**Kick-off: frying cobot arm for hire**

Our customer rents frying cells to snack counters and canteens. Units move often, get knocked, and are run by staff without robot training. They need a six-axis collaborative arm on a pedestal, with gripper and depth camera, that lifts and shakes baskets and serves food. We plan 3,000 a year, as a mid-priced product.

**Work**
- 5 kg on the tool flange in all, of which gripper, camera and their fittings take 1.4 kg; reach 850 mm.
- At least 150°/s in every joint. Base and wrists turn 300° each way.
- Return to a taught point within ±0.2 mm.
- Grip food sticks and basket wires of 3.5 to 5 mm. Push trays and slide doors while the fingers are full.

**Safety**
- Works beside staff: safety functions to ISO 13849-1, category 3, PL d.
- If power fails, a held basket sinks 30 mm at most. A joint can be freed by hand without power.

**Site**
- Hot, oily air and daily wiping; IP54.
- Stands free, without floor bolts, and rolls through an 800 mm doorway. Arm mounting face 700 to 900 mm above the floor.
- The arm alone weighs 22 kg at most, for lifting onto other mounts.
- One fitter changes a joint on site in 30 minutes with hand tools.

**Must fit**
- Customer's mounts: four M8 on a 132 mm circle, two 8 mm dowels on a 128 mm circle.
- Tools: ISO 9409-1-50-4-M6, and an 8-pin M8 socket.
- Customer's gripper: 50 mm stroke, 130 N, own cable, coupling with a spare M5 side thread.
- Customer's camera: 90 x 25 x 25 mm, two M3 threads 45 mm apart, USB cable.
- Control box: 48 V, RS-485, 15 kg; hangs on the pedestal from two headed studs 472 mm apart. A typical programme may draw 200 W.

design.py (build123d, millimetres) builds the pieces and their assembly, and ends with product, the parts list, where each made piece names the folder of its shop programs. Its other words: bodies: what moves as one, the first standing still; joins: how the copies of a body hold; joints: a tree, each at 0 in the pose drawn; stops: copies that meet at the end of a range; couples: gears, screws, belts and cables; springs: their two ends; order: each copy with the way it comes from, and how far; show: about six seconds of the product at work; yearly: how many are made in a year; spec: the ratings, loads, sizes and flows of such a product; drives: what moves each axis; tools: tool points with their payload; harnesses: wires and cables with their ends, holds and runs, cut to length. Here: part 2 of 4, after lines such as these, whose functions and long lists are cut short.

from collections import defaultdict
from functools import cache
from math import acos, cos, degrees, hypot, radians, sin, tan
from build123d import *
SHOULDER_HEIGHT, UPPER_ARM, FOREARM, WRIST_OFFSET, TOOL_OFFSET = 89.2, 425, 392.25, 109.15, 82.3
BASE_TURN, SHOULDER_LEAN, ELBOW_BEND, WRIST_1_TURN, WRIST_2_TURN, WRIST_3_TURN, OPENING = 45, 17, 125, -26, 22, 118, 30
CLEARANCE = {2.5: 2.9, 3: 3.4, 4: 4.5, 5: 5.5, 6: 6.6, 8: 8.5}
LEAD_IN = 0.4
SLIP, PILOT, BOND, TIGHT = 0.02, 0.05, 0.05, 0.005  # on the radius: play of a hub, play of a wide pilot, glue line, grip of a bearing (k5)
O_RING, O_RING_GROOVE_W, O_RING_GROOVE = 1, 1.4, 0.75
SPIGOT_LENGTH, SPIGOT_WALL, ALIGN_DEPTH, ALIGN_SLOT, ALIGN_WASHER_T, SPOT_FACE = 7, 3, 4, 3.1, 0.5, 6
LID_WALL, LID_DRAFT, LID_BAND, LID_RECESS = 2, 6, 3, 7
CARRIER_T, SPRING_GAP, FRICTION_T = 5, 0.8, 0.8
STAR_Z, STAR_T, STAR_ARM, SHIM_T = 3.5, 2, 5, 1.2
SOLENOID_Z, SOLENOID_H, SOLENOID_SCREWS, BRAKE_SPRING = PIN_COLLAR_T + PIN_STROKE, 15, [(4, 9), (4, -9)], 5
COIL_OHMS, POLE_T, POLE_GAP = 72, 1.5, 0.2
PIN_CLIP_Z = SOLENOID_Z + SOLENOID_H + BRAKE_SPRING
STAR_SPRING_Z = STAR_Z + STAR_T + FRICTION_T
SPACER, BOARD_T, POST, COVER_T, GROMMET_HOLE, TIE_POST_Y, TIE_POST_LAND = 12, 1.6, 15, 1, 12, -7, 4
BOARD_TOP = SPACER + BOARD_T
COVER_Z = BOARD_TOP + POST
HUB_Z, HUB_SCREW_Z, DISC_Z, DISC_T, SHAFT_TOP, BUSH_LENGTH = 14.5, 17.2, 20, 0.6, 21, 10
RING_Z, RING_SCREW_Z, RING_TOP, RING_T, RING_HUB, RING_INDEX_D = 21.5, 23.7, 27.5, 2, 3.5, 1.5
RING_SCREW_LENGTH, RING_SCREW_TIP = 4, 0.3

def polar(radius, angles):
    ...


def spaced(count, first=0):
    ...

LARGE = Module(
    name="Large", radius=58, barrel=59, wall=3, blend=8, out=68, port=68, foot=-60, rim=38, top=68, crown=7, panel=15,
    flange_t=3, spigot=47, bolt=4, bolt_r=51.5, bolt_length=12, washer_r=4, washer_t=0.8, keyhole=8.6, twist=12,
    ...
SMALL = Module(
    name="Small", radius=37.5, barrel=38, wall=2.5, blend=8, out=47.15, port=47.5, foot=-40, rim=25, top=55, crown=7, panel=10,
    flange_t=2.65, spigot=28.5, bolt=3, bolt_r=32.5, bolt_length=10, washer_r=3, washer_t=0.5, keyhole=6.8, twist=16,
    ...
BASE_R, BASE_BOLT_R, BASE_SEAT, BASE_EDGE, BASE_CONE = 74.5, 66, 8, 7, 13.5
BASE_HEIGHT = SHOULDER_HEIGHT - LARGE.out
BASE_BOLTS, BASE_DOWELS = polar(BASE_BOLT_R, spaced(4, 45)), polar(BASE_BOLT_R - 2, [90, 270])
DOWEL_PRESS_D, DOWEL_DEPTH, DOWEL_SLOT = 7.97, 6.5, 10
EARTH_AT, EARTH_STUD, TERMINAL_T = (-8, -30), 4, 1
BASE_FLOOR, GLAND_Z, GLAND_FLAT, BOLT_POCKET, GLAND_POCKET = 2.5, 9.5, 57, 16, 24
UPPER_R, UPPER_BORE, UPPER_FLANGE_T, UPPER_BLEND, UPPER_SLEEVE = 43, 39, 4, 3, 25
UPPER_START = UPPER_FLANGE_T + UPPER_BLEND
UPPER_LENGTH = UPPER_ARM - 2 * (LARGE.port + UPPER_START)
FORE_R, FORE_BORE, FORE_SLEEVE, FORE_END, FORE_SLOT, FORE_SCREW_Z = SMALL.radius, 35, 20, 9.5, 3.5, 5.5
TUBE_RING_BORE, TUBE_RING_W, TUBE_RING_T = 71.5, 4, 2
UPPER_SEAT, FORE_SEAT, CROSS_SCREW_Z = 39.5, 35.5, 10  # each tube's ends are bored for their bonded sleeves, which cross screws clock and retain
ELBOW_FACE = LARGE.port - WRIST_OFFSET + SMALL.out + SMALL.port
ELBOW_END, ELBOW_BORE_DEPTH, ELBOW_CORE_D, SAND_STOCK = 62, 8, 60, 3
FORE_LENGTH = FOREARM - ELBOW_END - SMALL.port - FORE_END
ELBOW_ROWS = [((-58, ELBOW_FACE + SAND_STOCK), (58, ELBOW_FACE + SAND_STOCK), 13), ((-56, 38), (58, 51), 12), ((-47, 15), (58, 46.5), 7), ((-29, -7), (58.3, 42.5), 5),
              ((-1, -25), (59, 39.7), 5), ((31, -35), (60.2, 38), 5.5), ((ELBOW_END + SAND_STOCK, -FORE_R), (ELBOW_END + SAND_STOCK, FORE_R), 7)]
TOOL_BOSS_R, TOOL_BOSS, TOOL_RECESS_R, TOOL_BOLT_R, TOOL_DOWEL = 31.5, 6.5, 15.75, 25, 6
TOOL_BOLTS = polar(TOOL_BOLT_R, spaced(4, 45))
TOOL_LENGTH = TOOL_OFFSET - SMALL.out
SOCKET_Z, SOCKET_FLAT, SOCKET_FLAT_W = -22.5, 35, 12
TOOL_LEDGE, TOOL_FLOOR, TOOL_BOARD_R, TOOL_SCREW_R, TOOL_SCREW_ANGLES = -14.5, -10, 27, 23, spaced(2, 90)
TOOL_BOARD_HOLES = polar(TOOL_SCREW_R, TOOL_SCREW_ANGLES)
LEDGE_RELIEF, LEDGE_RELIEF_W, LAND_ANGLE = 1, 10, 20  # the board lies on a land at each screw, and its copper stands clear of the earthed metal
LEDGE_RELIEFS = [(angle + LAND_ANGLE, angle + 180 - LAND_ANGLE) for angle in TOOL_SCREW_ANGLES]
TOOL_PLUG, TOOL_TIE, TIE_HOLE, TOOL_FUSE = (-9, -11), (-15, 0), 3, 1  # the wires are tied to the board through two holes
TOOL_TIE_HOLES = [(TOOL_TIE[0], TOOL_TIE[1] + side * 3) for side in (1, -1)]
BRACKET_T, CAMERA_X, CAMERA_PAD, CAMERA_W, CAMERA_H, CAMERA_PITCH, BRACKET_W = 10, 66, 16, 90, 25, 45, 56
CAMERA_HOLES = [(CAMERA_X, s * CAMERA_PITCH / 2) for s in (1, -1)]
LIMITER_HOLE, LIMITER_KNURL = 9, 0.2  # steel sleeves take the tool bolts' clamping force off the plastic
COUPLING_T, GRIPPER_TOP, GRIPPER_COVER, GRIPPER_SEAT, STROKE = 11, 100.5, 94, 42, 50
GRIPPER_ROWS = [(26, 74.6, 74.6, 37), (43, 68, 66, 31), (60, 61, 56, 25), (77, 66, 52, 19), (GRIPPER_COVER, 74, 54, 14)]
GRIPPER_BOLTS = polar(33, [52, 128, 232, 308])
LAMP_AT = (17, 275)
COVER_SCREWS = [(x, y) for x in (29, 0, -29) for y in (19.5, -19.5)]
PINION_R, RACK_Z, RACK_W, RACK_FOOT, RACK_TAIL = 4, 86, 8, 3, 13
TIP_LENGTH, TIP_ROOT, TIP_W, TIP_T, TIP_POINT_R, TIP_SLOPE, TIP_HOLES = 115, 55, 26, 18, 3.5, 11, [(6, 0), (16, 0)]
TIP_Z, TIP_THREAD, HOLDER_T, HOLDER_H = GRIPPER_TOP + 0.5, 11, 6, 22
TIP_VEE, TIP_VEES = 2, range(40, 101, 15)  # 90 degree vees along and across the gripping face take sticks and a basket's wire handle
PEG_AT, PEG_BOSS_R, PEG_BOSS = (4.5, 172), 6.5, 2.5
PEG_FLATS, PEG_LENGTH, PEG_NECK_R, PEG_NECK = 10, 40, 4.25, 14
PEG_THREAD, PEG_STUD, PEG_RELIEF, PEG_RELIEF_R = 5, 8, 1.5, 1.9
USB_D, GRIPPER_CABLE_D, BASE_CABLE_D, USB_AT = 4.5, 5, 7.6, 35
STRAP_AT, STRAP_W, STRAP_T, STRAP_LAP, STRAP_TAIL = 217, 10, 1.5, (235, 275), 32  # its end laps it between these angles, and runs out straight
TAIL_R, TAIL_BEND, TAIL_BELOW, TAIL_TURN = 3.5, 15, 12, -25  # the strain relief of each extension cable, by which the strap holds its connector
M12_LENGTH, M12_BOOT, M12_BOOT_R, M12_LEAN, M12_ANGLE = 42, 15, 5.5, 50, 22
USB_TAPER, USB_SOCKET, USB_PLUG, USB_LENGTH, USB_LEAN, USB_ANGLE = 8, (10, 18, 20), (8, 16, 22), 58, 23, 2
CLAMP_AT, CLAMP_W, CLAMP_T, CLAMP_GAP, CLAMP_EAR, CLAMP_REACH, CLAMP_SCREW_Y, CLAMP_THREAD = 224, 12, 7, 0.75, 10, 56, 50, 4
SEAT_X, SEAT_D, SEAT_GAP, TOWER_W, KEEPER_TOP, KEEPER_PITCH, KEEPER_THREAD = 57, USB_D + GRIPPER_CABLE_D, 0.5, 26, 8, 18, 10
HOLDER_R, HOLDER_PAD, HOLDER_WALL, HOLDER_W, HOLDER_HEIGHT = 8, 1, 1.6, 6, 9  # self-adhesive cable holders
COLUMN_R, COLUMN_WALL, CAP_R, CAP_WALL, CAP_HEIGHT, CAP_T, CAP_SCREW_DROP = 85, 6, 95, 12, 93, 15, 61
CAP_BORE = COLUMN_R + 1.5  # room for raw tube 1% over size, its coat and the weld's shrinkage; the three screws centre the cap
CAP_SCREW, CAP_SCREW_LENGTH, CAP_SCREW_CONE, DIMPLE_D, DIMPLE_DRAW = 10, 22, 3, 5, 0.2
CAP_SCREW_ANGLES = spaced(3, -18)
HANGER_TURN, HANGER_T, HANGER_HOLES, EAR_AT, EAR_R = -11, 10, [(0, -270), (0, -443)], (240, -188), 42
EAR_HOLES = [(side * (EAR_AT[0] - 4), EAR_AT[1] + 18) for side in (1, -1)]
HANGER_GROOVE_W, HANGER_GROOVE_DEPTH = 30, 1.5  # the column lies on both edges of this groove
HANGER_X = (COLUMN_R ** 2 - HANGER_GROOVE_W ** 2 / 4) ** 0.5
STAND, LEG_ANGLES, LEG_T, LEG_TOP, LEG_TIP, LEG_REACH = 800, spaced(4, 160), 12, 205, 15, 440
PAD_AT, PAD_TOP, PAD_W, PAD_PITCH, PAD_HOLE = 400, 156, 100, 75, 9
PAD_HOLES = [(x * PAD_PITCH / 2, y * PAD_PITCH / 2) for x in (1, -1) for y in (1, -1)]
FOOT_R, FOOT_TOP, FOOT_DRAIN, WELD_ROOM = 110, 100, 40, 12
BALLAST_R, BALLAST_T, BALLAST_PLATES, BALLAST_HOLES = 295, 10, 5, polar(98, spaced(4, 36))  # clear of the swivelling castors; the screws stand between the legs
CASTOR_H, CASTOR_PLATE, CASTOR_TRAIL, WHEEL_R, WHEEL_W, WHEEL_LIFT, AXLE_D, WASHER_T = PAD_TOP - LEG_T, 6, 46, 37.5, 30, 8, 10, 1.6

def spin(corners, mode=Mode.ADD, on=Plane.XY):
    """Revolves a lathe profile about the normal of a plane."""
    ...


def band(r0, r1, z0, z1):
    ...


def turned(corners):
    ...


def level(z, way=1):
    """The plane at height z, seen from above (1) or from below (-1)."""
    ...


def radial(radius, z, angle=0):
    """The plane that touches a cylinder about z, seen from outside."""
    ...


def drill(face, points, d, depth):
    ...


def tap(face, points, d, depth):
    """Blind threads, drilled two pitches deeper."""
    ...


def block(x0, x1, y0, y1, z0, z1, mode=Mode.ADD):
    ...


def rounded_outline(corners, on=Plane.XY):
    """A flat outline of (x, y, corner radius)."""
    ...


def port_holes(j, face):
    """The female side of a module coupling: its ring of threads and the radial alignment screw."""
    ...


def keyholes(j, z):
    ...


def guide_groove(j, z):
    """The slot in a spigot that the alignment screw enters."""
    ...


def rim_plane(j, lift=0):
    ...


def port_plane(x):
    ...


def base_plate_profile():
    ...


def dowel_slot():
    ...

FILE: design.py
def make_base_plate():
    with BuildPart() as plate:
        spin(base_plate_profile())
        with BuildSketch(level(BASE_SEAT)):
            with PolarLocations(BASE_BOLT_R + 10.5, 4, 45):
                SlotCenterToCenter(20, BOLT_POCKET)
        extrude(amount=BASE_HEIGHT, mode=Mode.SUBTRACT)
        block(-BASE_R - 1, -GLAND_FLAT, -GLAND_POCKET / 2, GLAND_POCKET / 2, 0, BASE_HEIGHT, Mode.SUBTRACT)
        drill(level(BASE_SEAT), BASE_BOLTS, CLEARANCE[8], BASE_SEAT)
        drill(level(0, -1), BASE_DOWELS[:1], 8, DOWEL_DEPTH)
        extrude(level(0, -1) * dowel_slot(), -DOWEL_DEPTH, mode=Mode.SUBTRACT)
        drill(level(BASE_FLOOR), [EARTH_AT], EARTH_STUD, BASE_FLOOR)  # the floor round the earth stud and the bolts' seats are masked in anodising
        drill(radial(GLAND_FLAT, GLAND_Z, 180), [(0, 0)], 12, 12)  # M12 x 1.5 for the gland
        port_holes(LARGE, level(BASE_HEIGHT))
    return plate.part


# Upper arm
def bored_tube(radius, bore, seat, depth, length):
    return [(seat, 0, LEAD_IN), (radius, 0, 0.3), (radius, length, 0.3), (seat, length, LEAD_IN),
            (seat, length - depth), (bore, length - depth), (bore, depth), (seat, depth)]


def upper_tube_profile():
    return bored_tube(UPPER_R, UPPER_BORE, UPPER_SEAT, UPPER_SLEEVE + 1, UPPER_LENGTH)


def upper_tube_holes():
    return [radial(UPPER_R, z, 180) for z in (CROSS_SCREW_Z, UPPER_LENGTH - CROSS_SCREW_Z)]


def upper_flange_profile():
    """The sleeve is bonded into the tube"""
    sleeve, top, spigot = UPPER_SEAT - 2 * BOND, UPPER_START + UPPER_SLEEVE, LARGE.spigot - PILOT
    return [(LARGE.spigot - SPIGOT_WALL, -SPIGOT_LENGTH, LEAD_IN), (spigot, -SPIGOT_LENGTH, LEAD_IN), (spigot, 0), (LARGE.radius, 0, LEAD_IN),
            (LARGE.radius, UPPER_FLANGE_T, 0.8), (UPPER_R + UPPER_BLEND, UPPER_FLANGE_T), (UPPER_R, UPPER_START), (sleeve, UPPER_START), (sleeve, top, 0.8),
            (UPPER_BORE - 3, top, LEAD_IN), (UPPER_BORE - 3, -1.5, 1), (LARGE.spigot - SPIGOT_WALL, -1.5)]


def make_upper_tube():
    with BuildPart() as tube:
        spin(upper_tube_profile())
        for face in upper_tube_holes():
            drill(face, [(0, 0)], 4.1, 5)
    return tube.part


def make_upper_flange():
    with BuildPart() as flange:
        spin(upper_flange_profile())
        guide_groove(LARGE, 0)
        drill(level(UPPER_FLANGE_T), LARGE.bolts, CLEARANCE[LARGE.bolt], UPPER_FLANGE_T)
        drill(radial(UPPER_SEAT, UPPER_START + CROSS_SCREW_Z, 180), [(0, 0)], 4, 5)
    return flange.part


# Forearm
@cache
def elbow_bend(hollow):
    """The bend from the elbow's output to the forearm tube, or the room in it; both ends are over length."""
    with BuildPart() as bend:
        for (x0, z0), (x1, z1), wall in ELBOW_ROWS:
            back, throat = Vector(x0, 0, z0), Vector(x1, 0, z1)
            across = (throat - back).normalized()
            with BuildSketch(Plane((back + throat) / 2, across, Vector(0, 1, 0).cross(across))):
                with BuildLine():
                    for start in spaced(4, 45):
                        CenterArc((0, 0), (throat - back).length / 2 - wall * hollow, start, 90)
                make_face()
        loft()
    return bend.part


def make_passive_elbow():
    with BuildPart() as elbow:
        add(elbow_bend(False))
        split(bisect_by=level(ELBOW_FACE), keep=Keep.BOTTOM)
        split(bisect_by=port_plane(ELBOW_END), keep=Keep.BOTTOM)
        # The spigot is bonded into the forearm tube
        spin([(0, 0), (FORE_SEAT - 2 * BOND, 0), (FORE_SEAT - 2 * BOND, FORE_SLEEVE, LEAD_IN), (0, FORE_SLEEVE)], on=port_plane(ELBOW_END))
        drill(level(ELBOW_FACE), [(0, 0)], 2 * LARGE.spigot, ELBOW_BORE_DEPTH)
        add(elbow_bend(True), mode=Mode.SUBTRACT)
        drill(port_plane(ELBOW_END + FORE_SLEEVE), [(0, 0)], ELBOW_CORE_D, FORE_SLEEVE)
        drill(level(-FORE_SEAT, -1), [(ELBOW_END + CROSS_SCREW_Z, 0)], 4, 8)
        port_holes(LARGE, level(ELBOW_FACE))
    return elbow.part


def forearm_tube_profile():
    return bored_tube(FORE_R, FORE_BORE, FORE_SEAT, FORE_SLEEVE + 1, FORE_LENGTH)


def forearm_tube_holes():
    return [radial(FORE_R, FORE_SCREW_Z, 180), radial(FORE_R, FORE_LENGTH - CROSS_SCREW_Z)]


def make_forearm_tube():
    with BuildPart() as tube:
        spin(forearm_tube_profile())
        for face in forearm_tube_holes():
            drill(face, [(0, 0)], 4.1, 4)
    return tube.part


def forearm_end_profile(groove=True):
    """A keyhole flange like a small module's, with a slot for the heads of its screws."""
    j, sleeve, top = SMALL, FORE_SEAT - 2 * BOND, FORE_END + FORE_SLEEVE
    seam, bore = j.flange_t + FORE_SLOT, j.spigot - SPIGOT_WALL
    neck = [(FORE_R, j.flange_t), (j.spigot - 0.5, j.flange_t), (j.spigot - 0.5, seam), (FORE_R, seam)]
    return [(bore, -SPIGOT_LENGTH, LEAD_IN), (j.spigot - PILOT, -SPIGOT_LENGTH, LEAD_IN), (j.spigot - PILOT, 0), (FORE_R, 0, LEAD_IN), *(neck if groove else []),
            (FORE_R, FORE_END, 0.3), (sleeve, FORE_END), (sleeve, top, 0.8), (sleeve - 3.5, top, LEAD_IN), (sleeve - 3.5, FORE_END + 2), (bore, FORE_END + 2, 1)]


def tube_ring_profile():
    """This seam doesn't turn, so a rubber ring alone shuts it; it is drawn as the slot's walls squeeze it."""
    return band(TUBE_RING_BORE / 2, TUBE_RING_BORE / 2 + TUBE_RING_T, SMALL.flange_t, SMALL.flange_t + FORE_SLOT)


def make_forearm_end():
    with BuildPart() as end:
        spin(forearm_end_profile())
        keyholes(SMALL, 0)
        guide_groove(SMALL, 0)
        drill(radial(FORE_R, FORE_END + FORE_SCREW_Z, 180), [(0, 0)], 4, 8)
    return end.part


# Tool flange: its face is z = 0
def tool_flange_profile():
    j = SMALL
    return [(0, TOOL_FLOOR), (19, TOOL_FLOOR), (19, TOOL_LEDGE), (j.spigot, TOOL_LEDGE), (j.spigot, -TOOL_LENGTH, LEAD_IN), (j.radius, -TOOL_LENGTH, LEAD_IN),
            (j.radius, -TOOL_BOSS, 1), (TOOL_BOSS_R - SLIP, -TOOL_BOSS), (TOOL_BOSS_R - SLIP, 0, 0.8), (TOOL_RECESS_R, 0, LEAD_IN),
            (TOOL_RECESS_R, -TOOL_BOSS), (0, -TOOL_BOSS)]


def make_tool_flange():
    with BuildPart() as flange:
        spin(tool_flange_profile())
        tap(Plane.XY, TOOL_BOLTS, 6, 9)
        drill(Plane.XY, [(TOOL_BOLT_R, 0)], TOOL_DOWEL, 6.5)
        port_holes(SMALL, level(-TOOL_LENGTH, -1))
        tap(level(TOOL_LEDGE, -1), TOOL_BOARD_HOLES, 3, 6)
        with BuildSketch(level(TOOL_LEDGE, -1)):
            for start, end in LEDGE_RELIEFS:
                SlotArc(Edge.make_circle(TOOL_SCREW_R, start_angle=start, end_angle=end), LEDGE_RELIEF_W)
        extrude(amount=-LEDGE_RELIEF, mode=Mode.SUBTRACT)
        with BuildSketch(radial(SOCKET_FLAT, SOCKET_Z)):
            Rectangle(SOCKET_FLAT_W, SMALL.radius)
        extrude(amount=4, taper=-45, mode=Mode.SUBTRACT)
        drill(radial(SOCKET_FLAT, SOCKET_Z), [(0, 0)], 8, 8)  # M8 x 1 for the socket
    return flange.part


def make_tool_board():
    with BuildPart() as board:
        spin(band(0, TOOL_BOARD_R, 0, BOARD_T))
        drill(level(BOARD_T), TOOL_BOARD_HOLES, 3.2, BOARD_T)
        drill(level(BOARD_T), TOOL_TIE_HOLES, TIE_HOLE, BOARD_T)
    return board.part


def make_tool_socket():
    """M8, eight pins, IEC 61076-2-104."""
    with BuildPart() as socket:
        spin([(0, -6.5), (4, -6.5), (4, 0), (5, 0), (5, 1.5), (4, 1.5), (4, 8, 0.3), (0, 8)])
        drill(level(8), [(0, 0), *polar(2, spaced(7))], 0.8, 4)
    return socket.part


def socket_cap_profile():
    return [(4, 0), (5.5, 0, 0.3), (5.5, 10.5, 1), (0, 10.5), (0, 9), (3.5, 9), (3.5, 7), (4, 7)]


def make_socket_cap():
    return turned(socket_cap_profile())


# Camera
def bracket_outline():
    with BuildSketch() as outline:
        Circle(SMALL.radius)
        RectangleRounded(CAMERA_X + 9, BRACKET_W, 5, align=(Align.MIN, Align.CENTER))
        fillet(outline.vertices().filter_by(lambda v: 10 < v.X < SMALL.radius), 10)
    return outline.sketch


def make_camera_bracket():
    """Clamped between tool flange and coupling; it passes ISO 9409-1-50-4-M6 on."""
    with BuildPart() as bracket:
        extrude(Pos(0, 0, -3) * bracket_outline(), CAMERA_PAD + 3)
        block(-SMALL.radius, CAMERA_X - 9, -SMALL.radius, SMALL.radius, BRACKET_T - 3, CAMERA_PAD, Mode.SUBTRACT)
        spin(band(0, TOOL_BOSS_R - BOND, 0, BRACKET_T))
        drill(Plane.XY, [(0, 0)], 2 * (TOOL_BOSS_R + BOND), 3)
        drill(level(BRACKET_T), [(0, 0)], 2 * TOOL_RECESS_R, BRACKET_T)
        drill(level(BRACKET_T), TOOL_BOLTS, LIMITER_HOLE, BRACKET_T)
        drill(level(BRACKET_T), [(TOOL_BOLT_R, 0)], TOOL_DOWEL + 0.1, BRACKET_T)
        drill(level(CAMERA_PAD), CAMERA_HOLES, CLEARANCE[3], CAMERA_PAD + 3)
        drill(level(-1), CAMERA_HOLES, 6, 2)
    return bracket.part


def make_camera():
    with BuildPart() as case:
        with BuildSketch():
            RectangleRounded(CAMERA_H, CAMERA_W, 12)
        extrude(amount=CAMERA_H)
        fillet(case.edges().group_by(Axis.Z)[-1], 1.5)
        with BuildSketch(level(CAMERA_H)):
            SlotOverall(CAMERA_W - 7, CAMERA_H - 6, rotation=90)
        extrude(amount=-2, mode=Mode.SUBTRACT)
        drill(level(0, -1), [(0, y) for _, y in CAMERA_HOLES], 3, 4)
    return case.part


def make_camera_front():
    with BuildPart() as front:
        with BuildSketch(level(CAMERA_H)):
            SlotOverall(CAMERA_W - 7, CAMERA_H - 6, rotation=90)
        extrude(amount=-2)
        drill(level(CAMERA_H), [(0, -31), (0, 12), (0, 33)], 7, 2)
        drill(level(CAMERA_H), [(0, -15)], 10, 2)
    return front.part


# Gripper: a bought unit, whose pinion drives two racks
def peg_face():
    return radial(SMALL.radius + PEG_BOSS, *PEG_AT)


def make_gripper_coupling():
    with BuildPart() as coupling:
        spin([(0, 0), (TOOL_BOSS_R, 0), (TOOL_BOSS_R, -2.8), (SMALL.radius, -2.8), (SMALL.radius, COUPLING_T, 0.5), (0, COUPLING_T)])
        drill(level(COUPLING_T), TOOL_BOLTS, CLEARANCE[6], COUPLING_T)
        drill(level(COUPLING_T), TOOL_BOLTS, 10.5, 8)
        drill(level(COUPLING_T), GRIPPER_BOLTS, 5, 9)
        drill(level(0, -1), [(TOOL_BOLT_R, 0)], TOOL_DOWEL + 0.05, 5)
        spin(band(0, PEG_BOSS_R, -2 * PEG_BOSS, 0), on=peg_face())
        drill(peg_face(), [(0, 0)], PEG_THREAD, PEG_STUD + 2)
    return coupling.part


def peg_profile(relief=True):
    """Its middle stands clear of the hexagon bar, which stays as drawn."""
    stud, flat, clear = PEG_THREAD / 2, PEG_FLATS / 2, PEG_FLATS / 2 + 1
    groove = [(stud, -PEG_RELIEF), (PEG_RELIEF_R, -PEG_RELIEF), (PEG_RELIEF_R, 0)] if relief else [(stud, 0)]
    return [(0, -PEG_STUD), (stud, -PEG_STUD, 0.6), *groove, (PEG_NECK_R, 0), (PEG_NECK_R, PEG_NECK), (clear, PEG_NECK + clear - PEG_NECK_R),
            (clear, PEG_LENGTH - 2), (flat - 1, PEG_LENGTH), (0, PEG_LENGTH)]


def make_peg():
    """It pushes trays and slides the warming case's door while the fingers hold food; its hexagon takes a spanner."""
    with BuildPart() as peg:
        with BuildSketch(level(-PEG_STUD)):
            RegularPolygon(PEG_FLATS / 2, 6, major_radius=False)
        extrude(amount=PEG_STUD + PEG_LENGTH)
        spin(peg_profile(), Mode.INTERSECT)
    return peg.part


def rack_section(side, play):
    near, far = PINION_R + 0.1 - play, PINION_R + RACK_W + play
    corners = [(near, RACK_Z - play), (far + RACK_FOOT, RACK_Z - play), (far + RACK_FOOT, GRIPPER_COVER + play), (far, GRIPPER_COVER + play), (far, TIP_Z), (near, TIP_Z)]
    with BuildSketch(Plane.YZ) as section:
        Polygon(*[(side * y, z) for y, z in corners[::side]], align=None)
    return section.sketch


def make_gripper_body():
    _, wide, deep, corner = GRIPPER_ROWS[-1]
    with BuildPart() as body:
        spin([(0, 0), (SMALL.radius, 0), (SMALL.radius, GRIPPER_ROWS[0][0]), (0, GRIPPER_ROWS[0][0])])
        for z, *section in GRIPPER_ROWS:
            with BuildSketch(level(z)):
                RectangleRounded(*section)
        loft()
        with BuildSketch(level(GRIPPER_COVER)):
            RectangleRounded(wide + 1, deep + 1, corner)
        extrude(amount=GRIPPER_TOP - GRIPPER_COVER)
        fillet(body.edges().group_by(Axis.Z)[-1], 1.5)
        for side in (1, -1):
            extrude(rack_section(side, BOND), wide, both=True, mode=Mode.SUBTRACT)
        spin(pinion_profile(BOND), Mode.SUBTRACT)
        drill(level(GRIPPER_COVER), [(0, 0)], 2 * PINION_R + 1, GRIPPER_COVER - RACK_Z)
        top = level(GRIPPER_TOP)
        drill(top, COVER_SCREWS, 3, 11)
        drill(top, COVER_SCREWS, 5.8, 3)
        drill(level(GRIPPER_SEAT), GRIPPER_BOLTS, CLEARANCE[5], GRIPPER_SEAT)
        drill(top, GRIPPER_BOLTS, 9.5, GRIPPER_TOP - GRIPPER_SEAT)
        drill(radial(40, *LAMP_AT), [(0, 0)], 7, 7.5)
    return body.part


def pinion_profile(play=0):
    r, z = PINION_R + play, RACK_Z - 16
    return [(0, z - play), (r + 3, z - play), (r + 3, z + 4 + play), (r, z + 4 + play), (r, GRIPPER_COVER - 0.5), (0, GRIPPER_COVER - 0.5)]


def tip_plane(lift=0):
    """The fingertip's gripping face, seen from behind; x runs to its point."""
    return Plane((OPENING / 2 + lift, 0, TIP_Z), (0, 0, 1), (1, 0, 0))


def make_gripper_rack():
    """With the holder for a fingertip."""
    back = OPENING / 2 + TIP_T
    with BuildPart() as rack:
        extrude(Pos(-RACK_TAIL, 0) * rack_section(1, 0), RACK_TAIL + back + HOLDER_T)
        block(back, back + HOLDER_T, -PINION_R - RACK_W, PINION_R + RACK_W, TIP_Z, TIP_Z + HOLDER_H)
        chamfer(rack.edges().group_by(Axis.Z)[-1].sort_by(Axis.X)[-1], 2)
        drill(tip_plane(TIP_T + HOLDER_T), TIP_HOLES, CLEARANCE[4], HOLDER_T)
        drill(tip_plane(TIP_T + HOLDER_T), TIP_HOLES, 7.5, 3)
    return rack.part


def fingertip_outline():
    with BuildSketch() as outline:
        half = [(0, TIP_W / 2, 3), (TIP_ROOT + 4, TIP_W / 2, 30), (TIP_LENGTH, TIP_POINT_R, TIP_POINT_R)]
        add(rounded_outline([(x, -y, r) for x, y, r in half] + half[::-1]))
    return outline.sketch


def make_fingertip():
    with BuildPart() as tip:
        extrude(fingertip_outline(), TIP_T)
        split(bisect_by=Plane((TIP_ROOT, 0, TIP_T)).rotated((0, TIP_SLOPE, 0)), keep=Keep.BOTTOM)
        with BuildSketch(Plane.YZ):
            RegularPolygon(TIP_VEE, 4)
        extrude(amount=TIP_LENGTH, mode=Mode.SUBTRACT)
        with BuildSketch(Plane.XZ):
            with Locations(*[(x, 0) for x in TIP_VEES]):
                RegularPolygon(TIP_VEE, 4)
        extrude(amount=TIP_W, both=True, mode=Mode.SUBTRACT)
        tap(level(TIP_T), TIP_HOLES, 4, TIP_THREAD)
    return tip.part


# Outside cables
def under_strap(angle):
    """The axis of a tail that the strap draws against the upper tube."""
    return up(0, angle) * Pos(UPPER_R + TAIL_R, 0) * up(0, TAIL_TURN)


def tail_top(tilt):
    """Where a tail, bent away from the tube above the strap, enters its connector."""
    return Pos(TAIL_BEND, 0, STRAP_W / 2) * Rot(0, tilt, 0) * Pos(-TAIL_BEND, 0)


def bent_tail(tilt):
    with BuildPart() as tail:
        with BuildSketch(level(STRAP_W / 2)) as section:
            Circle(TAIL_R)
        revolve(axis=Axis((TAIL_BEND, 0, STRAP_W / 2), (0, 1, 0)), revolution_arc=tilt)
        extrude(section.sketch, -STRAP_W / 2 - TAIL_BELOW)
    return tail.part


def taut_band(rounds, grow):
    """The outline of a band drawn tight round circles (centre, radius), which are given counter-clockwise."""
    normals = []
    for (a, ra), (b, rb) in zip(rounds, rounds[1:] + rounds[:1]):
        normals.append((b - a).normalized().rotate(Axis.Z, -degrees(acos((ra - rb) / (b - a).length))))
    with BuildSketch() as outline:
        with BuildLine():
            for k, ((a, ra), (b, rb)) in enumerate(zip(rounds, rounds[1:] + rounds[:1])):
                TangentArc(a + normals[k - 1] * (ra + grow), a + normals[k] * (ra + grow), tangent=normals[k - 1].rotate(Axis.Z, 90))
                Line(a + normals[k] * (ra + grow), b + normals[k] * (rb + grow))
        make_face()
    return outline.sketch


def make_upper_strap():
    """A plain band round the tube and the tails of both connectors."""
    rounds = [(Vector(), UPPER_R)] + [(under_strap(angle).position, TAIL_R) for angle in (USB_ANGLE, M12_ANGLE)]
    end, start = STRAP_LAP
    with BuildPart() as strap:
        with BuildSketch():
            Circle(UPPER_R + 2 * STRAP_T)
            Polygon((0, 0), *polar(2 * UPPER_R, [end, start]), align=None, mode=Mode.INTERSECT)
            with PolarLocations(UPPER_R + 2 * STRAP_T, 1, end):
                Rectangle(1.2 * STRAP_T, STRAP_TAIL, align=Align.MAX)
            add(taut_band(rounds, STRAP_T))
            add(taut_band(rounds, 0), mode=Mode.SUBTRACT)
        extrude(amount=STRAP_W / 2, both=True)
    return strap.part


def clamp_outline(tower):
    """Half a ring round the forearm tube, with an ear for each screw. The upper half carries the cables' seat on a tower."""
    ring_r = FORE_R + CLAMP_T
    with BuildSketch() as outline:
        Circle(ring_r)
        RectangleRounded(2 * CLAMP_EAR, 2 * CLAMP_REACH, 2)
        fillet(outline.vertices().filter_by(lambda v: v.X > 0 and FORE_R < abs(v.Y) < ring_r), 3.2)
        if tower:
            Rectangle(2 * (SEAT_X - SEAT_GAP), TOWER_W)
            fillet(outline.vertices().filter_by(lambda v: FORE_R < v.X < ring_r), 10)
            with Locations((SEAT_X, 0)):
                Circle(SEAT_D / 2, mode=Mode.SUBTRACT)
        Circle(FORE_R, mode=Mode.SUBTRACT)
        split(bisect_by=Plane.YZ.offset(CLAMP_GAP))
    return outline.sketch


def keeper_outline():
    with BuildSketch() as outline:
        with Locations((SEAT_X, 0)):
            RectangleRounded(2 * KEEPER_TOP, TOWER_W, 1)
            Circle(SEAT_D / 2, mode=Mode.SUBTRACT)
        split(bisect_by=Plane.YZ.offset(SEAT_X + SEAT_GAP))
    return outline.sketch


def clamp_ears():
    return radial(CLAMP_EAR, 0), [(0, side * CLAMP_SCREW_Y) for side in (1, -1)]


def keeper_screws(above_seat):
    return radial(SEAT_X + above_seat, 0), [(0, side * KEEPER_PITCH / 2) for side in (1, -1)]


def clamp_half(tower):
    with BuildPart() as half:
        extrude(clamp_outline(tower), CLAMP_W / 2, both=True)
        drill(*clamp_ears(), CLEARANCE[CLAMP_THREAD] if tower else CLAMP_THREAD, CLAMP_EAR)
        if tower:
            tap(*keeper_screws(-SEAT_GAP), 3, KEEPER_THREAD)
    return half.part


def make_clamp_saddle():
    return clamp_half(True)


def make_clamp_keeper():
    """Its screws draw it down on both cables."""
    with BuildPart() as keeper:
        extrude(keeper_outline(), CLAMP_W / 2, both=True)
        drill(*keeper_screws(KEEPER_TOP), CLEARANCE[3], KEEPER_TOP)
    return keeper.part


def make_clamp_bow():
    """Its ears are tapped through for the screws that draw the clamp shut."""
    return clamp_half(False)


def holder_pad(radius):
    """A cable holder's adhesive foam, as it lies on a barrel of this radius."""
    with BuildPart() as pad:
        spin(band(0, HOLDER_R, -HOLDER_PAD, HOLDER_PAD))
        with Locations((0, 0, -radius)):
            Cylinder(radius, 3 * HOLDER_R, rotation=(0, 90, 0), mode=Mode.SUBTRACT)
    return pad.part


def make_cable_holder():
    """Its band shuts round both cables in a ratchet, which is drawn closed"""
    with BuildPart() as holder:
        spin(band(0, HOLDER_R, HOLDER_PAD, HOLDER_PAD + HOLDER_WALL))
        with BuildSketch(Plane.YZ):
            with Locations((0, HOLDER_HEIGHT)):
                Circle(SEAT_D / 2 + HOLDER_WALL)
                Rectangle(SEAT_D + HOLDER_WALL, HOLDER_HEIGHT - HOLDER_PAD, align=(Align.CENTER, Align.MAX))
                Circle(SEAT_D / 2, mode=Mode.SUBTRACT)
        extrude(amount=HOLDER_W / 2, both=True)
    return holder.part


def make_cable_coupling():
    """M12 plug and socket, IEC 61076-2-101, screwed together."""
    half = [(0, 0), (6.5, 0, 0.5), (6.5, 8), (7.3, 8, 0.5), (7.3, M12_LENGTH / 2 - 1, 0.5), (6, M12_LENGTH / 2 - 1)]
    return turned(half + [(r, M12_LENGTH - z, *edge) for r, z, *edge in half[::-1]])


def make_coupling_boot():
    return turned([(0, 0), (M12_BOOT_R + 0.5, 0), (M12_BOOT_R - 0.5, M12_BOOT, 1), (0, M12_BOOT)])


def make_usb_coupling():
    """The camera lead's USB-A plug in the socket of its extension."""
    z = USB_TAPER
    with BuildPart() as pair:
        with BuildSketch():
            RectangleRounded(2 * TAIL_R, 2 * TAIL_R, 3)
        with BuildSketch(level(z)):
            RectangleRounded(*USB_SOCKET[:2], 3)
        loft()
        for *section, length in (USB_SOCKET, USB_PLUG):
            with BuildSketch(level(z)):
                RectangleRounded(*section, 3)
            extrude(amount=length)
            z += length
        spin(band(0, TAIL_R, z, USB_LENGTH))
    return pair.part


def make_ferrite():
    with BuildPart() as case:
        Box(22, 22, 38)
        fillet(case.edges(), 3)
        Hole(BASE_CABLE_D / 2 + 0.05)
    return case.part


# Pedestal
def make_foot():
    """It shuts the column's lower end, ties the roots of the legs together and carries the ballast."""
    with BuildPart() as foot:
        spin(band(FOOT_DRAIN / 2, FOOT_R, 0, LEG_T))
        drill(level(LEG_T), BALLAST_HOLES, 8, LEG_T)
    return foot.part


def make_ballast_plate():
    """Its bore keeps the column's drain open."""
    with BuildPart() as plate:
        spin(band(FOOT_DRAIN / 2, BALLAST_R, 0, BALLAST_T))
        drill(level(BALLAST_T), BALLAST_HOLES, CLEARANCE[8], BALLAST_T)
    return plate.part


def make_leg():
    """An outrigger of plate on edge: x runs out from the column's axis, y up from the floor."""
    heel = PAD_AT - PAD_W / 2 - WELD_ROOM
    with BuildPart() as leg:
        with BuildSketch() as side:
            Polygon((COLUMN_R + WELD_ROOM, FOOT_TOP), (FOOT_R + WELD_ROOM, FOOT_TOP), (heel, PAD_TOP), (LEG_REACH, PAD_TOP), (LEG_REACH, PAD_TOP + LEG_TIP),
                    (COLUMN_R, LEG_TOP), (COLUMN_R, FOOT_TOP + WELD_ROOM), align=None)
            fillet(side.vertices().group_by(Axis.X)[-1].sort_by(Axis.Y)[-1], 4)
        extrude(amount=LEG_T)
    return leg.part


def make_leg_plate():
    with BuildPart() as plate:
        with BuildSketch():
            RectangleRounded(PAD_W, PAD_W, 6)
        extrude(amount=LEG_T)
        drill(level(LEG_T), PAD_HOLES, PAD_HOLE, LEG_T)
    return plate.part


def wheel_plane():
    return Plane((CASTOR_TRAIL, 0, WHEEL_R + WHEEL_LIFT), (1, 0, 0), (0, 1, 0))


def castor_jack():
    """Rubber sole, spindle and thumbwheel, screwed down so far that the wheel hangs clear of the floor"""
    with BuildPart() as jack:
        spin([(0, 0), (27, 0, 1), (27, 12, 3), (10, 16), (10, 48), (26, 48, 1), (26, 60, 1), (10, 60), (10, 85), (0, 85)], on=Plane((-CASTOR_TRAIL / 2, 0, 0)))
    return jack.part


def make_castor():
    """A levelling castor."""
    under = CASTOR_H - CASTOR_PLATE
    with BuildPart() as castor:
        with BuildSketch(level(under)):
            RectangleRounded(PAD_W, PAD_W, 8)
        extrude(amount=CASTOR_PLATE)
        spin([(0, 30), (56, 30, 2), (54, 80), (38, under - 14), (38, under), (0, under)])
        spin(band(AXLE_D / 2, WHEEL_R + 3, -WHEEL_W / 2, WHEEL_W / 2), Mode.SUBTRACT, wheel_plane())
        block(-PAD_W, -CASTOR_TRAIL / 2, -PAD_W, PAD_W, 46, 62, Mode.SUBTRACT)
        add(castor_jack(), mode=Mode.SUBTRACT)
        drill(level(CASTOR_H), PAD_HOLES, PAD_HOLE, CASTOR_PLATE)
    return castor.part


def make_castor_wheel():
    return turned([(AXLE_D / 2, -WHEEL_W / 2), (WHEEL_R, -WHEEL_W / 2, 3), (WHEEL_R, WHEEL_W / 2, 3), (AXLE_D / 2, WHEEL_W / 2)])


def dimples():
    return [radial(COLUMN_R, STAND - CAP_SCREW_DROP - DIMPLE_DRAW, angle - HANGER_TURN) for angle in CAP_SCREW_ANGLES]


def make_column():
    with BuildPart() as column:
        spin(band(COLUMN_R - COLUMN_WALL, COLUMN_R, FOOT_TOP, STAND - CAP_T))
        for _, drop in HANGER_HOLES:
            drill(radial(COLUMN_R, STAND + drop), [(0, 0)], 6, 2 * COLUMN_WALL)
        for face in dimples():
            with Locations(face):
                CounterSinkHole(DIMPLE_D / 2, CAP_SCREW / 2, 2 * COLUMN_WALL, 90)
    return column.part


def cap_sleeve_profile():
    return [(CAP_BORE, -CAP_HEIGHT, 1), (CAP_R, -CAP_HEIGHT), (CAP_R, -CAP_T), (CAP_BORE, -CAP_T)]


def make_cap_sleeve():
    with BuildPart() as sleeve:
        spin(cap_sleeve_profile())
        for angle in CAP_SCREW_ANGLES:
            drill(radial(CAP_R, -CAP_SCREW_DROP, angle), [(0, 0)], CAP_SCREW, 2 * CAP_WALL)
    return sleeve.part

def make_cap_plate():
    with BuildPart() as plate:
        spin(band(0, CAP_R, -CAP_T, 0))
        drill(Plane.XY, BASE_BOLTS, 8, CAP_T)
        drill(Plane.XY, BASE_DOWELS, DOWEL_PRESS_D, CAP_T)
    return plate.part


def make_hanger():
    """The control box hangs in the keyholes of its ears."""
    x, y = EAR_AT
    half = [(43, -457, 10), (52, -394, 60), (x + 66, y - 4, EAR_R), (x - 2, y + 58, EAR_R), (95, -254, 200)]
    with BuildPart() as plate:
        extrude(rounded_outline(half + [(-u, v, r) for u, v, r in half[::-1]]), HANGER_T)
        with BuildSketch():
            with Locations(*EAR_HOLES):
                Circle(14)
                with Locations((0, -12)):
                    SlotCenterToCenter(20, 13, rotation=90)
        extrude(amount=HANGER_T, mode=Mode.SUBTRACT)
        block(-HANGER_GROOVE_W / 2, HANGER_GROOVE_W / 2, -STAND, 0, 0, HANGER_GROOVE_DEPTH, Mode.SUBTRACT)
        drill(level(HANGER_T), HANGER_HOLES, CLEARANCE[6], HANGER_T)
    return plate.part


# Standard parts
def shank(d, length, cone=0):
    return [(0, -length), (d / 2, -length, cone or 0.12 * d), (d / 2, 0)]


def hex_socket(z, across, depth):
    with BuildSketch(level(z)) as socket:
        RegularPolygon(across / 2, 6, major_radius=False)
    extrude(socket.sketch, -depth, mode=Mode.SUBTRACT)


def t10_socket(z, depth):
    """ISO 10664."""
    with BuildSketch(level(z)) as socket:
        Circle(1.4)
        with PolarLocations(1.6, 6):
            Circle(0.58, mode=Mode.SUBTRACT)
    extrude(socket.sketch, -depth, mode=Mode.SUBTRACT)


def alignment_screw(length):
    washer_r, top = SPOT_FACE / 2 - 0.1, ALIGN_WASHER_T + 3
    with BuildPart() as screw:
        spin(shank(3, length - ALIGN_WASHER_T) + [(washer_r, 0), (washer_r, ALIGN_WASHER_T), (2.75, ALIGN_WASHER_T), (2.75, top, 0.3), (0, top)])
        t10_socket(top, 1.2)
    return screw.part


def cap_screw(d, length):
    head, key = {2.5: (4.5, 2), 3: (5.5, 2.5), 4: (7, 3), 5: (8.5, 4), 6: (10, 5), 8: (13, 6)}[d]
    with BuildPart() as screw:
        spin(shank(d, length) + [(head / 2, 0), (head / 2, d, d / 10), (0, d)])
        hex_socket(d, key, 0.55 * d)
    return screw.part


def button_screw(d, length, lobed=False):
    head, high, key = {3: (5.7, 1.65, 2), 6: (10.5, 3.3, 4)}[d]
    with BuildPart() as screw:
        spin(shank(d, length) + [(head / 2, 0), (head / 2, 0.15 * high), (0.45 * head, 0.4 * high), (0.27 * head, high), (0, high)])
        if lobed:
            t10_socket(high, 0.6 * high)
        else:
            hex_socket(high, key, 0.6 * high)
    return screw.part


def hex_screw(d, length, washer_r=0, washer_t=0, cone=0):
    across, high = {3: (5.5, 2), 4: (7, 2.8), 8: (13, 5.3), 10: (16, 6.4)}[d]
    with BuildPart() as screw:
        with BuildSketch(level(washer_t)):
            RegularPolygon(across / 2, 6, major_radius=False)
        extrude(amount=high)
        spin(shank(d, length - washer_t, cone) + ([(washer_r, 0), (washer_r, washer_t)] if washer_t else []) + [(0, washer_t)])
    return screw.part


def hex_nut(d, across, high):
    with BuildPart() as nut:
        with BuildSketch():
            RegularPolygon(across / 2, 6, major_radius=False)
            Circle(d / 2, mode=Mode.SUBTRACT)
        extrude(amount=high)
    return nut.part


def o_ring(bore):
    with BuildPart() as cord:
        Torus((bore + O_RING) / 2, O_RING / 2)
    return cord.part


def set_screw(d, length, cone=0):
    with BuildPart() as screw:
        spin(shank(d, length, cone) + [(0, 0)])
        hex_socket(0, d / 2, d / 2)
    return screw.part


def dowel(d, length):
    return turned([(0, 0), (d / 2, 0, d / 10), (d / 2, length, d / 10), (0, length)])


def make_gland():
    with BuildPart() as gland:
        with BuildSketch():
            RegularPolygon(7.5, 6, major_radius=False, rotation=30)
        extrude(amount=3.5)
        spin([(0, -8), (6, -8), (6, 5.5), (8.4, 5.5), (8.4, 16), (6, 22), (0, 22)])
        drill(level(22), [(0, 0)], BASE_CABLE_D + 0.1, 30)
    return gland.part


def washer(bore_r, outer_r, thickness):
    return turned(band(bore_r, outer_r, 0, thickness))


# The frames of the links, from the floor to the tool
def up(z, turn=0):
    return Pos(0, 0, z) * Rot(0, 0, turn)


def beyond_port(j, by=0):
    return port_plane(j.port + by).location


def point(frame, x=0, y=0, z=0):
    return [round(v, 4) for v in (frame * Pos(x, y, z)).position]


def way(frame, x=0, y=0, z=0):
    return [round(v, 7) for v in ((frame * Pos(x, y, z)).position - frame.position).normalized()]


FLIP = Rot(180, 0, 0)
COLUMN = Rot(0, 0, HANGER_TURN)
BASE = up(STAND, 270 - BASE_TURN)
AXIS_1 = BASE * up(SHOULDER_HEIGHT, BASE_TURN)
AXIS_2 = AXIS_1 * beyond_port(LARGE, LARGE.out) * Rot(0, 0, SHOULDER_LEAN)
AXIS_3 = AXIS_2 * Pos(UPPER_ARM, 0, 0) * Rot(0, 0, 180)
BEND = AXIS_3 * up(-LARGE.out - ELBOW_FACE, 180 - ELBOW_BEND)
AXIS_4 = BEND * Pos(FOREARM, 0, 0) * Rot(0, 180, 0)
AXIS_5 = AXIS_4 * up(-SMALL.out - SMALL.port, WRIST_1_TURN) * port_plane(0).location
AXIS_6 = AXIS_5 * up(-SMALL.out - SMALL.port, WRIST_2_TURN) * port_plane(0).location
TOOL = AXIS_6 * up(-TOOL_OFFSET, WRIST_3_TURN) * FLIP
COUPLING = TOOL * up(BRACKET_T)
GRIPPER = COUPLING * up(COUPLING_T)
CAMERA = TOOL * Pos(CAMERA_X, 0, CAMERA_PAD)
GLAND = BASE * radial(GLAND_FLAT, GLAND_Z, 180).location
SOCKET = TOOL * radial(SOCKET_FLAT, SOCKET_Z).location
UPPER_STRAP = AXIS_2 * port_plane(STRAP_AT).location * Rot(0, 0, 90)
FORE_CLAMP = BEND * port_plane(CLAMP_AT).location * Rot(0, 0, 270)
GRIPPER_LEAD = GRIPPER * radial(SMALL.radius, 3, 45).location
FERRITES = [Pos(118, 40, STAND - 92), Pos(105, 40, STAND - 152) * Rot(5, 17, 0)]
CABLE_COUPLING = UPPER_STRAP * under_strap(M12_ANGLE) * tail_top(M12_LEAN) * up(M12_BOOT)
USB_COUPLING = UPPER_STRAP * under_strap(USB_ANGLE) * tail_top(USB_LEAN)
FINGERS = {"upper": GRIPPER, "lower": GRIPPER * Rot(0, 0, 180)}

# Joint: size, the housing's frame and body, the output's frame and body
MODULES = {
    "base": (LARGE, AXIS_1, "link 1", BASE * up(SHOULDER_HEIGHT), "pedestal"),
    "shoulder": (LARGE, AXIS_2, "link 2", AXIS_1 * beyond_port(LARGE, LARGE.out), "link 1"),
    "elbow": (LARGE, AXIS_3, "link 2", BEND * up(ELBOW_FACE + LARGE.out), "link 3"),
    "wrist 1": (SMALL, AXIS_4, "link 3", AXIS_5 * beyond_port(SMALL, SMALL.out), "link 4"),
    "wrist 2": (SMALL, AXIS_5, "link 4", AXIS_6 * beyond_port(SMALL, SMALL.out), "link 5"),
    "wrist 3": (SMALL, AXIS_6, "link 5", TOOL * up(-TOOL_OFFSET) * FLIP, "link 6"),
}

places, bodies, joins, groups = defaultdict(list), defaultdict(list, pedestal=[]), [], []


class Bench:
    """A sub-assembly as it is built: each call places copies and is a step of the order."""

    def __init__(self, name, frame, body):
        self.name, self.frame, self.body, self.steps = name, frame, body, []

    def at(self, frame, body=None):
        self.frame, self.body = frame, body or self.body
        return self

    def place(self, piece, spots=Pos(), body=None):
        names = []
        for spot in spots if isinstance(spots, list) else [spots]:
            places[piece].append(self.frame * spot)
            names.append(f"{piece}-{len(places[piece])}")
        bodies[body or self.body] += names
        return names

    def step(self, names, side=1, travel=150, **more):
        side = (0, 0, side) if isinstance(side, int) else side
        comes = {"from": way(self.frame, *side), "travel": travel} if self.steps and "in_place" not in more else {}
        self.steps.append({"put": names, **comes, **more})

    def put(self, piece, spots=Pos(), side=1, travel=150, join=None, body=None, **more):
        names = self.place(piece, spots, body)
        self.step(names, side, travel, **more)
        joins.extend([name, *join] for name in names if join)
        return names[0]

    def take(self, other, side=1, travel=150, twist=0):
        groups.append({"group": other.name, "steps": other.steps})
        bayonet = {"turn": {"at": point(self.frame), "axis": way(self.frame, z=1), "angle": twist}} if twist else {}
        self.step(["@" + other.name], side, travel, **bayonet)


def ring(points, z, turn=Pos()):
    return [Pos(x, y, z) * turn for x, y in points]


def build_module(name):
    """One joint module, as far as its cover plate."""
    j, frame, body, output, driven = MODULES[name]
    size, rotor, m = j.name, f"{name} rotor", Bench(f"{name} module", frame, body)
    m.housing = m.put(f"{size} housing")
    m.stator = m.put(f"{size} stator", side=-1, join=(m.housing, "glue"))
    m.carrier = m.put(f"{size} carrier")
    m.put("Carrier screw", ring(j.carrier_holes, j.deck))
    m.put(f"{size} bearing spring", up(j.rear_bearing + j.bearing_w), -1)  # drawn flat at its fitted height

    spindle = Bench(rotor, frame, rotor)
    shaft = spindle.put(f"{size} motor shaft")
    m.rotor = spindle.put(f"{size} rotor", up(j.rotor_foot), join=(shaft, "glue"))
    spindle.put(f"{size} tail bush", up(j.deck + SHAFT_TOP - BUSH_LENGTH), join=(shaft, "press"))
    front = Bench(f"{name} seal flange", frame, body)
    flange = front.put(f"{size} seal flange")
    for bench, z in ((spindle, j.rear_bearing), (front, j.front_bearing)):
        rings = spindle.place(f"{size} bearing inner ring", up(z)) + spindle.place(f"{size} bearing outer ring", up(z), body)
        bench.step(rings)
        joins.append([rings[0], shaft, "press"])
    front.put(f"{size} bearing retainer", up(j.retainer_z), join=(flange, "snap"))
    spindle.take(front, -1)  # pressed on by its inner ring, with retaining compound
    spindle.put(f"{size} shaft seal", up(j.seal_z), -1, join=(flange, "press"), body=body)
    m.take(spindle, -1)

    # The grease is shut in by a lip seal at each end of the wave generator and an O-ring in each face of the gear
    unit, sunk = Bench(f"{name} gear", frame, body), O_RING_GROOVE / 2
    m.gear = unit.place(f"{size} gear ring") + unit.place(f"{size} wave generator", body=rotor) + unit.at(output).place(f"{size} gear output", body=driven)
    unit.step(m.gear)
    unit.put(f"{size} gear O-ring", up(j.seat - sunk))
    unit.put(f"{size} output O-ring", up(j.hub_top + sunk), -1, body=driven)
    m.take(unit, -1)
    joins.append([m.gear[1], shaft, "glue"])
    m.put(f"{size} gear screw", ring(j.gear_holes, j.gear_foot, FLIP), -1)
    m.put(f"{size} slide ring", side=-1)

    hub, open_side = Bench(f"{name} output", output, driven), j.plugs["J6"][1]
    m.flange = hub.put(f"{size} output flange")
    hub.put(f"{size} nose seal", up(j.nose_seal_top) * FLIP, join=(m.flange, "press"))
    m.take(hub, -1)
    m.at(output).put(f"{size} hub screw", ring(j.hub_holes, -j.out, FLIP), -1, body=driven)
    # The tube comes down through the tail bush into the tightened flange; a 0.025 foil round its journal centres it there until the wicked-in glue has set
    m.at(frame).put(f"{size} cable tube", up(0, open_side), join=(m.flange, "glue"), body=driven)

    pin, outward = Rot(0, 0, j.pin_angle) * Pos(j.pin_r, 0), (*polar(1, [j.pin_angle])[0], 0)
    m.at(frame * up(j.deck))
    m.pin = m.put("Brake pin", pin, body=f"{name} brake")
    m.put(f"{size} friction washer", up(STAR_Z - FRICTION_T), body=rotor)
    m.star = m.put(f"{size} star wheel", up(STAR_Z, j.pin_angle + 180 / j.star_arms), body=f"{name} star")
    m.washer = m.put(f"{size} friction washer", up(STAR_Z + STAR_T), body=rotor)
    for k in range(j.springs):
        m.put(f"{size} star spring", up(STAR_SPRING_Z + k * j.spring_t), body=rotor)
    m.put(f"{size} star shim", up(j.shim_z), body=rotor)
    m.put(f"{size} circlip", up(j.circlip_z), body=rotor, join=(shaft, "snap"))
    m.solenoid, m.armature = m.place("Solenoid", pin) + m.place("Solenoid armature", pin * up(SOLENOID_Z + POLE_T + POLE_GAP), f"{name} brake")
    m.step([m.solenoid, m.armature])
    joins.append([m.armature, m.pin, "glue"])
    m.put("Solenoid screw", ring(j.solenoid_holes, 1.5))
    m.spring = m.put("Brake spring", pin * up(SOLENOID_Z + SOLENOID_H))
    m.put("Pin clip", pin * up(PIN_CLIP_Z), (-outward[0], -outward[1], 0), 8, (m.pin, "snap"), f"{name} brake")

    m.put("Spacer", ring(j.posts + j.head_holes, 0))
    card = Bench(f"{name} board", m.frame, body)
    m.board = card.put(f"{size} drive board", up(SPACER))
    card.put("Magnetic head", up(BOARD_TOP, j.sensor_angle) * Pos(j.disc_r + 0.6, 0), join=(m.board, "solder"))
    m.tie_post = card.put("Post", Pos(*j.tie_post, BOARD_TOP))
    card.put("Post nut", Pos(*j.tie_post, SPACER) * FLIP, -1)
    m.take(card)
    wheel = Bench(f"{name} code wheel", m.frame, rotor)
    carrier_hub = wheel.put(f"{size} encoder hub")
    wheel.put(f"{size} encoder disc", up(DISC_Z), join=(carrier_hub, "glue"))
    m.take(wheel)
    m.put("Hub set screw", radial(j.end_r + 3.5, HUB_SCREW_Z, 180).location, (-1, 0, 0), 60, body=rotor)
    m.put(f"{size} optical head", up(BOARD_TOP, j.head_angle), (*polar(1, [j.head_angle])[0], 0), 50)
    m.put("Head screw", ring(j.head_holes, BOARD_TOP + 10))
    m.put(f"{size} magnet ring", up(0, open_side), body=driven)
    screw_top = j.tube_seat - SLIP - (RING_INDEX_D - RING_SCREW_TIP) / 2 + RING_SCREW_LENGTH
    m.put("Ring set screw", radial(screw_top, RING_SCREW_Z, open_side).location, (*polar(1, [open_side])[0], 0), 60, body=driven)
    m.put("Post", ring(j.posts, BOARD_TOP))
    m.cover = m.put(f"{size} cover plate", up(COVER_Z))
    m.last = m.put("Spacer" if j is LARGE else "Short post", ring(j.posts, COVER_Z + COVER_T))
    return m.at(frame)


def start_screws(bench, name):
    """The coupling screws of a joint stand ready in the part that its output drives."""
    j, _, _, output, driven = MODULES[name]
    bench.at(output, driven).put(f"{j.name} coupling screw", ring(j.bolts, j.flange_top), travel=30)


def align(bench, j, face, body):
    return bench.at(face, body).put(f"{j.name} alignment screw", radial(j.radius - 1, -ALIGN_DEPTH).location, (1, 0, 0), 30)


def couple(name, part, side):
    """Keyholes over the screw heads, a twist to the stop, the alignment screw, the rubber ring.
    The slide ring comes with the module. While the spanner works it is drawn aside onto the flange's rim, which stretches it by 1.2% at most."""
    j, frame, body, output, driven = MODULES[name]
    arm.at(output).take(part, side, 60, -side * j.twist)
    screw = align(arm, j, output * up(-j.out), driven)
    arm.at(frame, body).put(f"{j.name} flat ring", in_place="opened")
    return screw


module = {name: build_module(name) for name in MODULES}

weldment = Bench("column", COLUMN, "pedestal")  # MAG fillet welds
weldment.put("Foot", up(FOOT_TOP - LEG_T))
weldment.put("Column", join=("Foot-1", "weld"))
for leg_angle in LEG_ANGLES:
    outrigger = weldment.at(up(0, leg_angle)).put("Leg", Pos(0, LEG_T / 2) * Rot(90, 0, 0), (1, 0, 1), join=("Foot-1", "weld"))
    joins.append([outrigger, "Column-1", "weld"])
    weldment.put("Leg plate", Pos(PAD_AT, 0, CASTOR_H), -1, 30, (outrigger, "weld"))
cap = Bench("cap", up(STAND), "pedestal")
cap.put("Cap sleeve")
cap.at(BASE).put("Cap plate", join=("Cap sleeve-1", "weld"))
cap.put("Base dowel", ring(BASE_DOWELS, -10), join=("Cap plate-1", "press"))

arm = Bench("arm", up(STAND), "pedestal")
arm.take(weldment)
arm.at(COLUMN).put("Ballast plate", [up(FOOT_TOP - LEG_T - k * BALLAST_T) for k in range(1, BALLAST_PLATES + 1)], -1)
arm.put("Ballast screw", ring(BALLAST_HOLES, FOOT_TOP - LEG_T - BALLAST_PLATES * BALLAST_T, FLIP), -1)
for leg_angle in LEG_ANGLES:
    arm.at(up(0, leg_angle) * Pos(PAD_AT, 0) * Rot(0, 0, 180))
    arm.step(arm.place("Castor") + arm.place("Castor jack") + arm.place("Castor wheel", wheel_plane().location), (-1, 0, 0))
    arm.put("Castor washer", ring(PAD_HOLES, PAD_TOP), travel=40)
    arm.put("Castor bolt", ring(PAD_HOLES, PAD_TOP + WASHER_T), travel=60)
    for nut_side in (1, -1):
        nuts = arm.place("Castor nut", ring([hole for hole in PAD_HOLES if nut_side * hole[1] > 0], CASTOR_H - CASTOR_PLATE, FLIP))
        arm.steps.append({"put": nuts, "path": [[0, 0, -12], [50 * v for v in way(arm.frame, y=nut_side)]]})
arm.at(up(STAND)).take(cap)
for screw_angle in CAP_SCREW_ANGLES:
    clamp = Bench(f"clamp screw at {screw_angle:g}", radial(CAP_R, STAND - CAP_SCREW_DROP, screw_angle).location, "pedestal")
    clamp.put("Cap screw", up(COLUMN_R - CAP_SCREW_CONE + DIMPLE_DRAW + CAP_SCREW_LENGTH - CAP_R))
    clamp.put("Lock nut", side=-1, travel=30)
    arm.at(clamp.frame).take(clamp, travel=40)
arm.at(COLUMN * Plane((HANGER_X, 0, STAND), (0, 1, 0), (1, 0, 0)).location).put("Hanger")
arm.put("Hanger screw", ring(HANGER_HOLES, HANGER_T))
footing = Bench("base plate", BASE, "pedestal")
footing.put("Base plate")
footing.put("Earth stud", Pos(*EARTH_AT), -1, join=("Base plate-1", "press"))
arm.at(BASE).take(footing)
arm.put("Base bolt", ring(BASE_BOLTS, BASE_SEAT))
arm.at(GLAND).put("Gland", travel=50)
arm.at(BASE).put("Earth nut", Pos(*EARTH_AT, BASE_FLOOR + TERMINAL_T))
start_screws(arm, "base")
couple("base", module["base"], 1)
arm.at(Pos(), "pedestal").put("Ferrite", FERRITES, (1, 0, 0), 40)
start_screws(arm, "shoulder")
couple("shoulder", module["shoulder"], 1)

upper = Bench("upper arm", AXIS_2 * beyond_port(LARGE), "link 2")
upper.put("Upper tube", up(UPPER_START))
for tube_end in (AXIS_2, AXIS_3):
    upper.at(tube_end * beyond_port(LARGE)).put("Upper flange", side=-1, join=("Upper tube-1", "glue"))
for screw_face in upper_tube_holes():
    upper.at(places["Upper tube"][0] * screw_face.location).put("Upper screw", travel=30)
for tube_end, arrives, from_side in ((AXIS_2, upper, 1), (AXIS_3, module["elbow"], -1)):
    arm.at(tube_end * beyond_port(LARGE), "link 2").take(arrives, from_side, 60)
    for flank in (1, -1):
        flank_screws = arm.place("Tube screw", ring([p for p in LARGE.bolts if p[1] * flank > 0], UPPER_FLANGE_T))
        arm.steps.append({"put": flank_screws, "path": [[30 * v for v in way(arm.frame, z=1)], [120 * v for v in way(arm.frame, y=flank)]]})
    align(arm, LARGE, arm.frame, "link 2")

fore = Bench("forearm", BEND, "link 3")
fore.put("Passive elbow")
fore.at(AXIS_4 * beyond_port(SMALL)).put("Forearm tube", up(FORE_END), -1, join=("Passive elbow-1", "glue"))
fore.put("Forearm end", side=-1, join=("Forearm tube-1", "glue"))
for screw_face in forearm_tube_holes():
    fore.at(places["Forearm tube"][0] * screw_face.location).put("Forearm screw", travel=30)
start_screws(fore, "elbow")
couple("elbow", fore, -1)

module["wrist 1"].at(AXIS_4 * beyond_port(SMALL)).put("Small coupling screw", ring(SMALL.bolts, SMALL.flange_t), travel=30)
arm.at(AXIS_4 * beyond_port(SMALL)).take(module["wrist 1"], -1, 60, SMALL.twist)
align(arm, SMALL, arm.frame, "link 3")
arm.put("Tube ring", in_place="opened")
for wrist, follower in (("wrist 1", "wrist 2"), ("wrist 2", "wrist 3")):
    start_screws(module[follower], wrist)
    couple(wrist, module[follower], -1)

tool = Bench("tool flange", TOOL, "link 6")
tool.put("Tool flange")
tool.at(TOOL * up(TOOL_LEDGE) * FLIP).put("Tool board")
tool.put("Tool board screw", ring(TOOL_BOARD_HOLES, BOARD_T))
tool.at(SOCKET).put("Tool socket", travel=30)
tool.put("Socket cap", up(1.5), travel=30)
start_screws(tool, "wrist 3")
couple("wrist 3", tool, -1)

for joint, (size, housing_frame, housing_body, _, _) in MODULES.items():
    parts = module[joint]
    parts.grommet = arm.at(housing_frame, housing_body).put(f"{size.name} grommet", up(size.deck + COVER_Z), travel=30, join=(parts.cover, "snap"))
    arm.put(f"{size.name} lid seal", rim_plane(size).location, travel=60, join=(parts.housing, "glue"))
    arm.put(f"{size.name} lid", travel=60)
    arm.put("Lid screw", ring(size.posts, size.post_top + LID_WALL), travel=30)

eye = Bench("camera", TOOL, "link 6")
eye.put("Camera bracket")
eye.put("Bolt sleeve", ring(TOOL_BOLTS, 0), join=("Camera bracket-1", "press"))
eye.step(eye.at(CAMERA).place("Camera") + eye.place("Camera front"))
eye.at(TOOL).put("Camera screw", ring(CAMERA_HOLES, -1, FLIP), -1)
arm.at(TOOL, "link 6").put("Tool dowel", Pos(TOOL_BOLT_R, 0, -6))
arm.take(eye)
arm.at(COUPLING).put("Gripper coupling")
arm.put("Tool bolt", ring(TOOL_BOLTS, COUPLING_T - 8))
hand = arm.at(GRIPPER).place("Gripper body") + arm.place("Gripper lamp", radial(32.5, *LAMP_AT).location) + arm.place("Gripper pinion", body="pinion")
for finger, finger_frame in FINGERS.items():
    hand += arm.at(finger_frame).place("Gripper rack", body=f"{finger} tip")
arm.at(GRIPPER).step(hand)
arm.put("Gripper cover screw", ring(COVER_SCREWS, GRIPPER_TOP - 3))  # the gripper is sold with these in it
arm.put("Gripper bolt", ring(GRIPPER_BOLTS, GRIPPER_SEAT))
for finger, finger_frame in FINGERS.items():
    arm.at(finger_frame * tip_plane().location, f"{finger} tip").put("Fingertip", side=(1, 0, 0))
    arm.put("Tip screw", ring(TIP_HOLES, TIP_T + HOLDER_T - 3), travel=40)
arm.at(COUPLING * peg_face().location, "link 6").put("Peg", travel=20)
boots = [FLIP, up(M12_LENGTH)]
arm.step(arm.at(UPPER_STRAP, "link 2").place("Coupling tail", under_strap(M12_ANGLE)) + arm.at(CABLE_COUPLING).place("Cable coupling") + arm.place("Coupling boot", boots), (1, 0, 1), 30)
arm.step(arm.at(UPPER_STRAP).place("USB tail", under_strap(USB_ANGLE)) + arm.at(USB_COUPLING).place("USB coupling"), (1, -2, 0), 30)
arm.at(UPPER_STRAP).put("Upper strap", in_place="tied", join=("Upper tube-1", "tie"))
joins += [["Upper strap-1", tail, "tie"] for tail in ("Coupling tail-1", "USB tail-1")]
ear_face, ear_holes = clamp_ears()
arm.at(FORE_CLAMP, "link 3").put("Clamp saddle", side=(1, 0, 0), travel=60, join=("Forearm tube-1", "clamp"))
arm.put("Clamp bow", up(0, 180), (-1, 0, 0), 60, ("Forearm tube-1", "clamp"))
arm.at(FORE_CLAMP * ear_face.location).put("Clamp screw", ring(ear_holes, 0), travel=40)
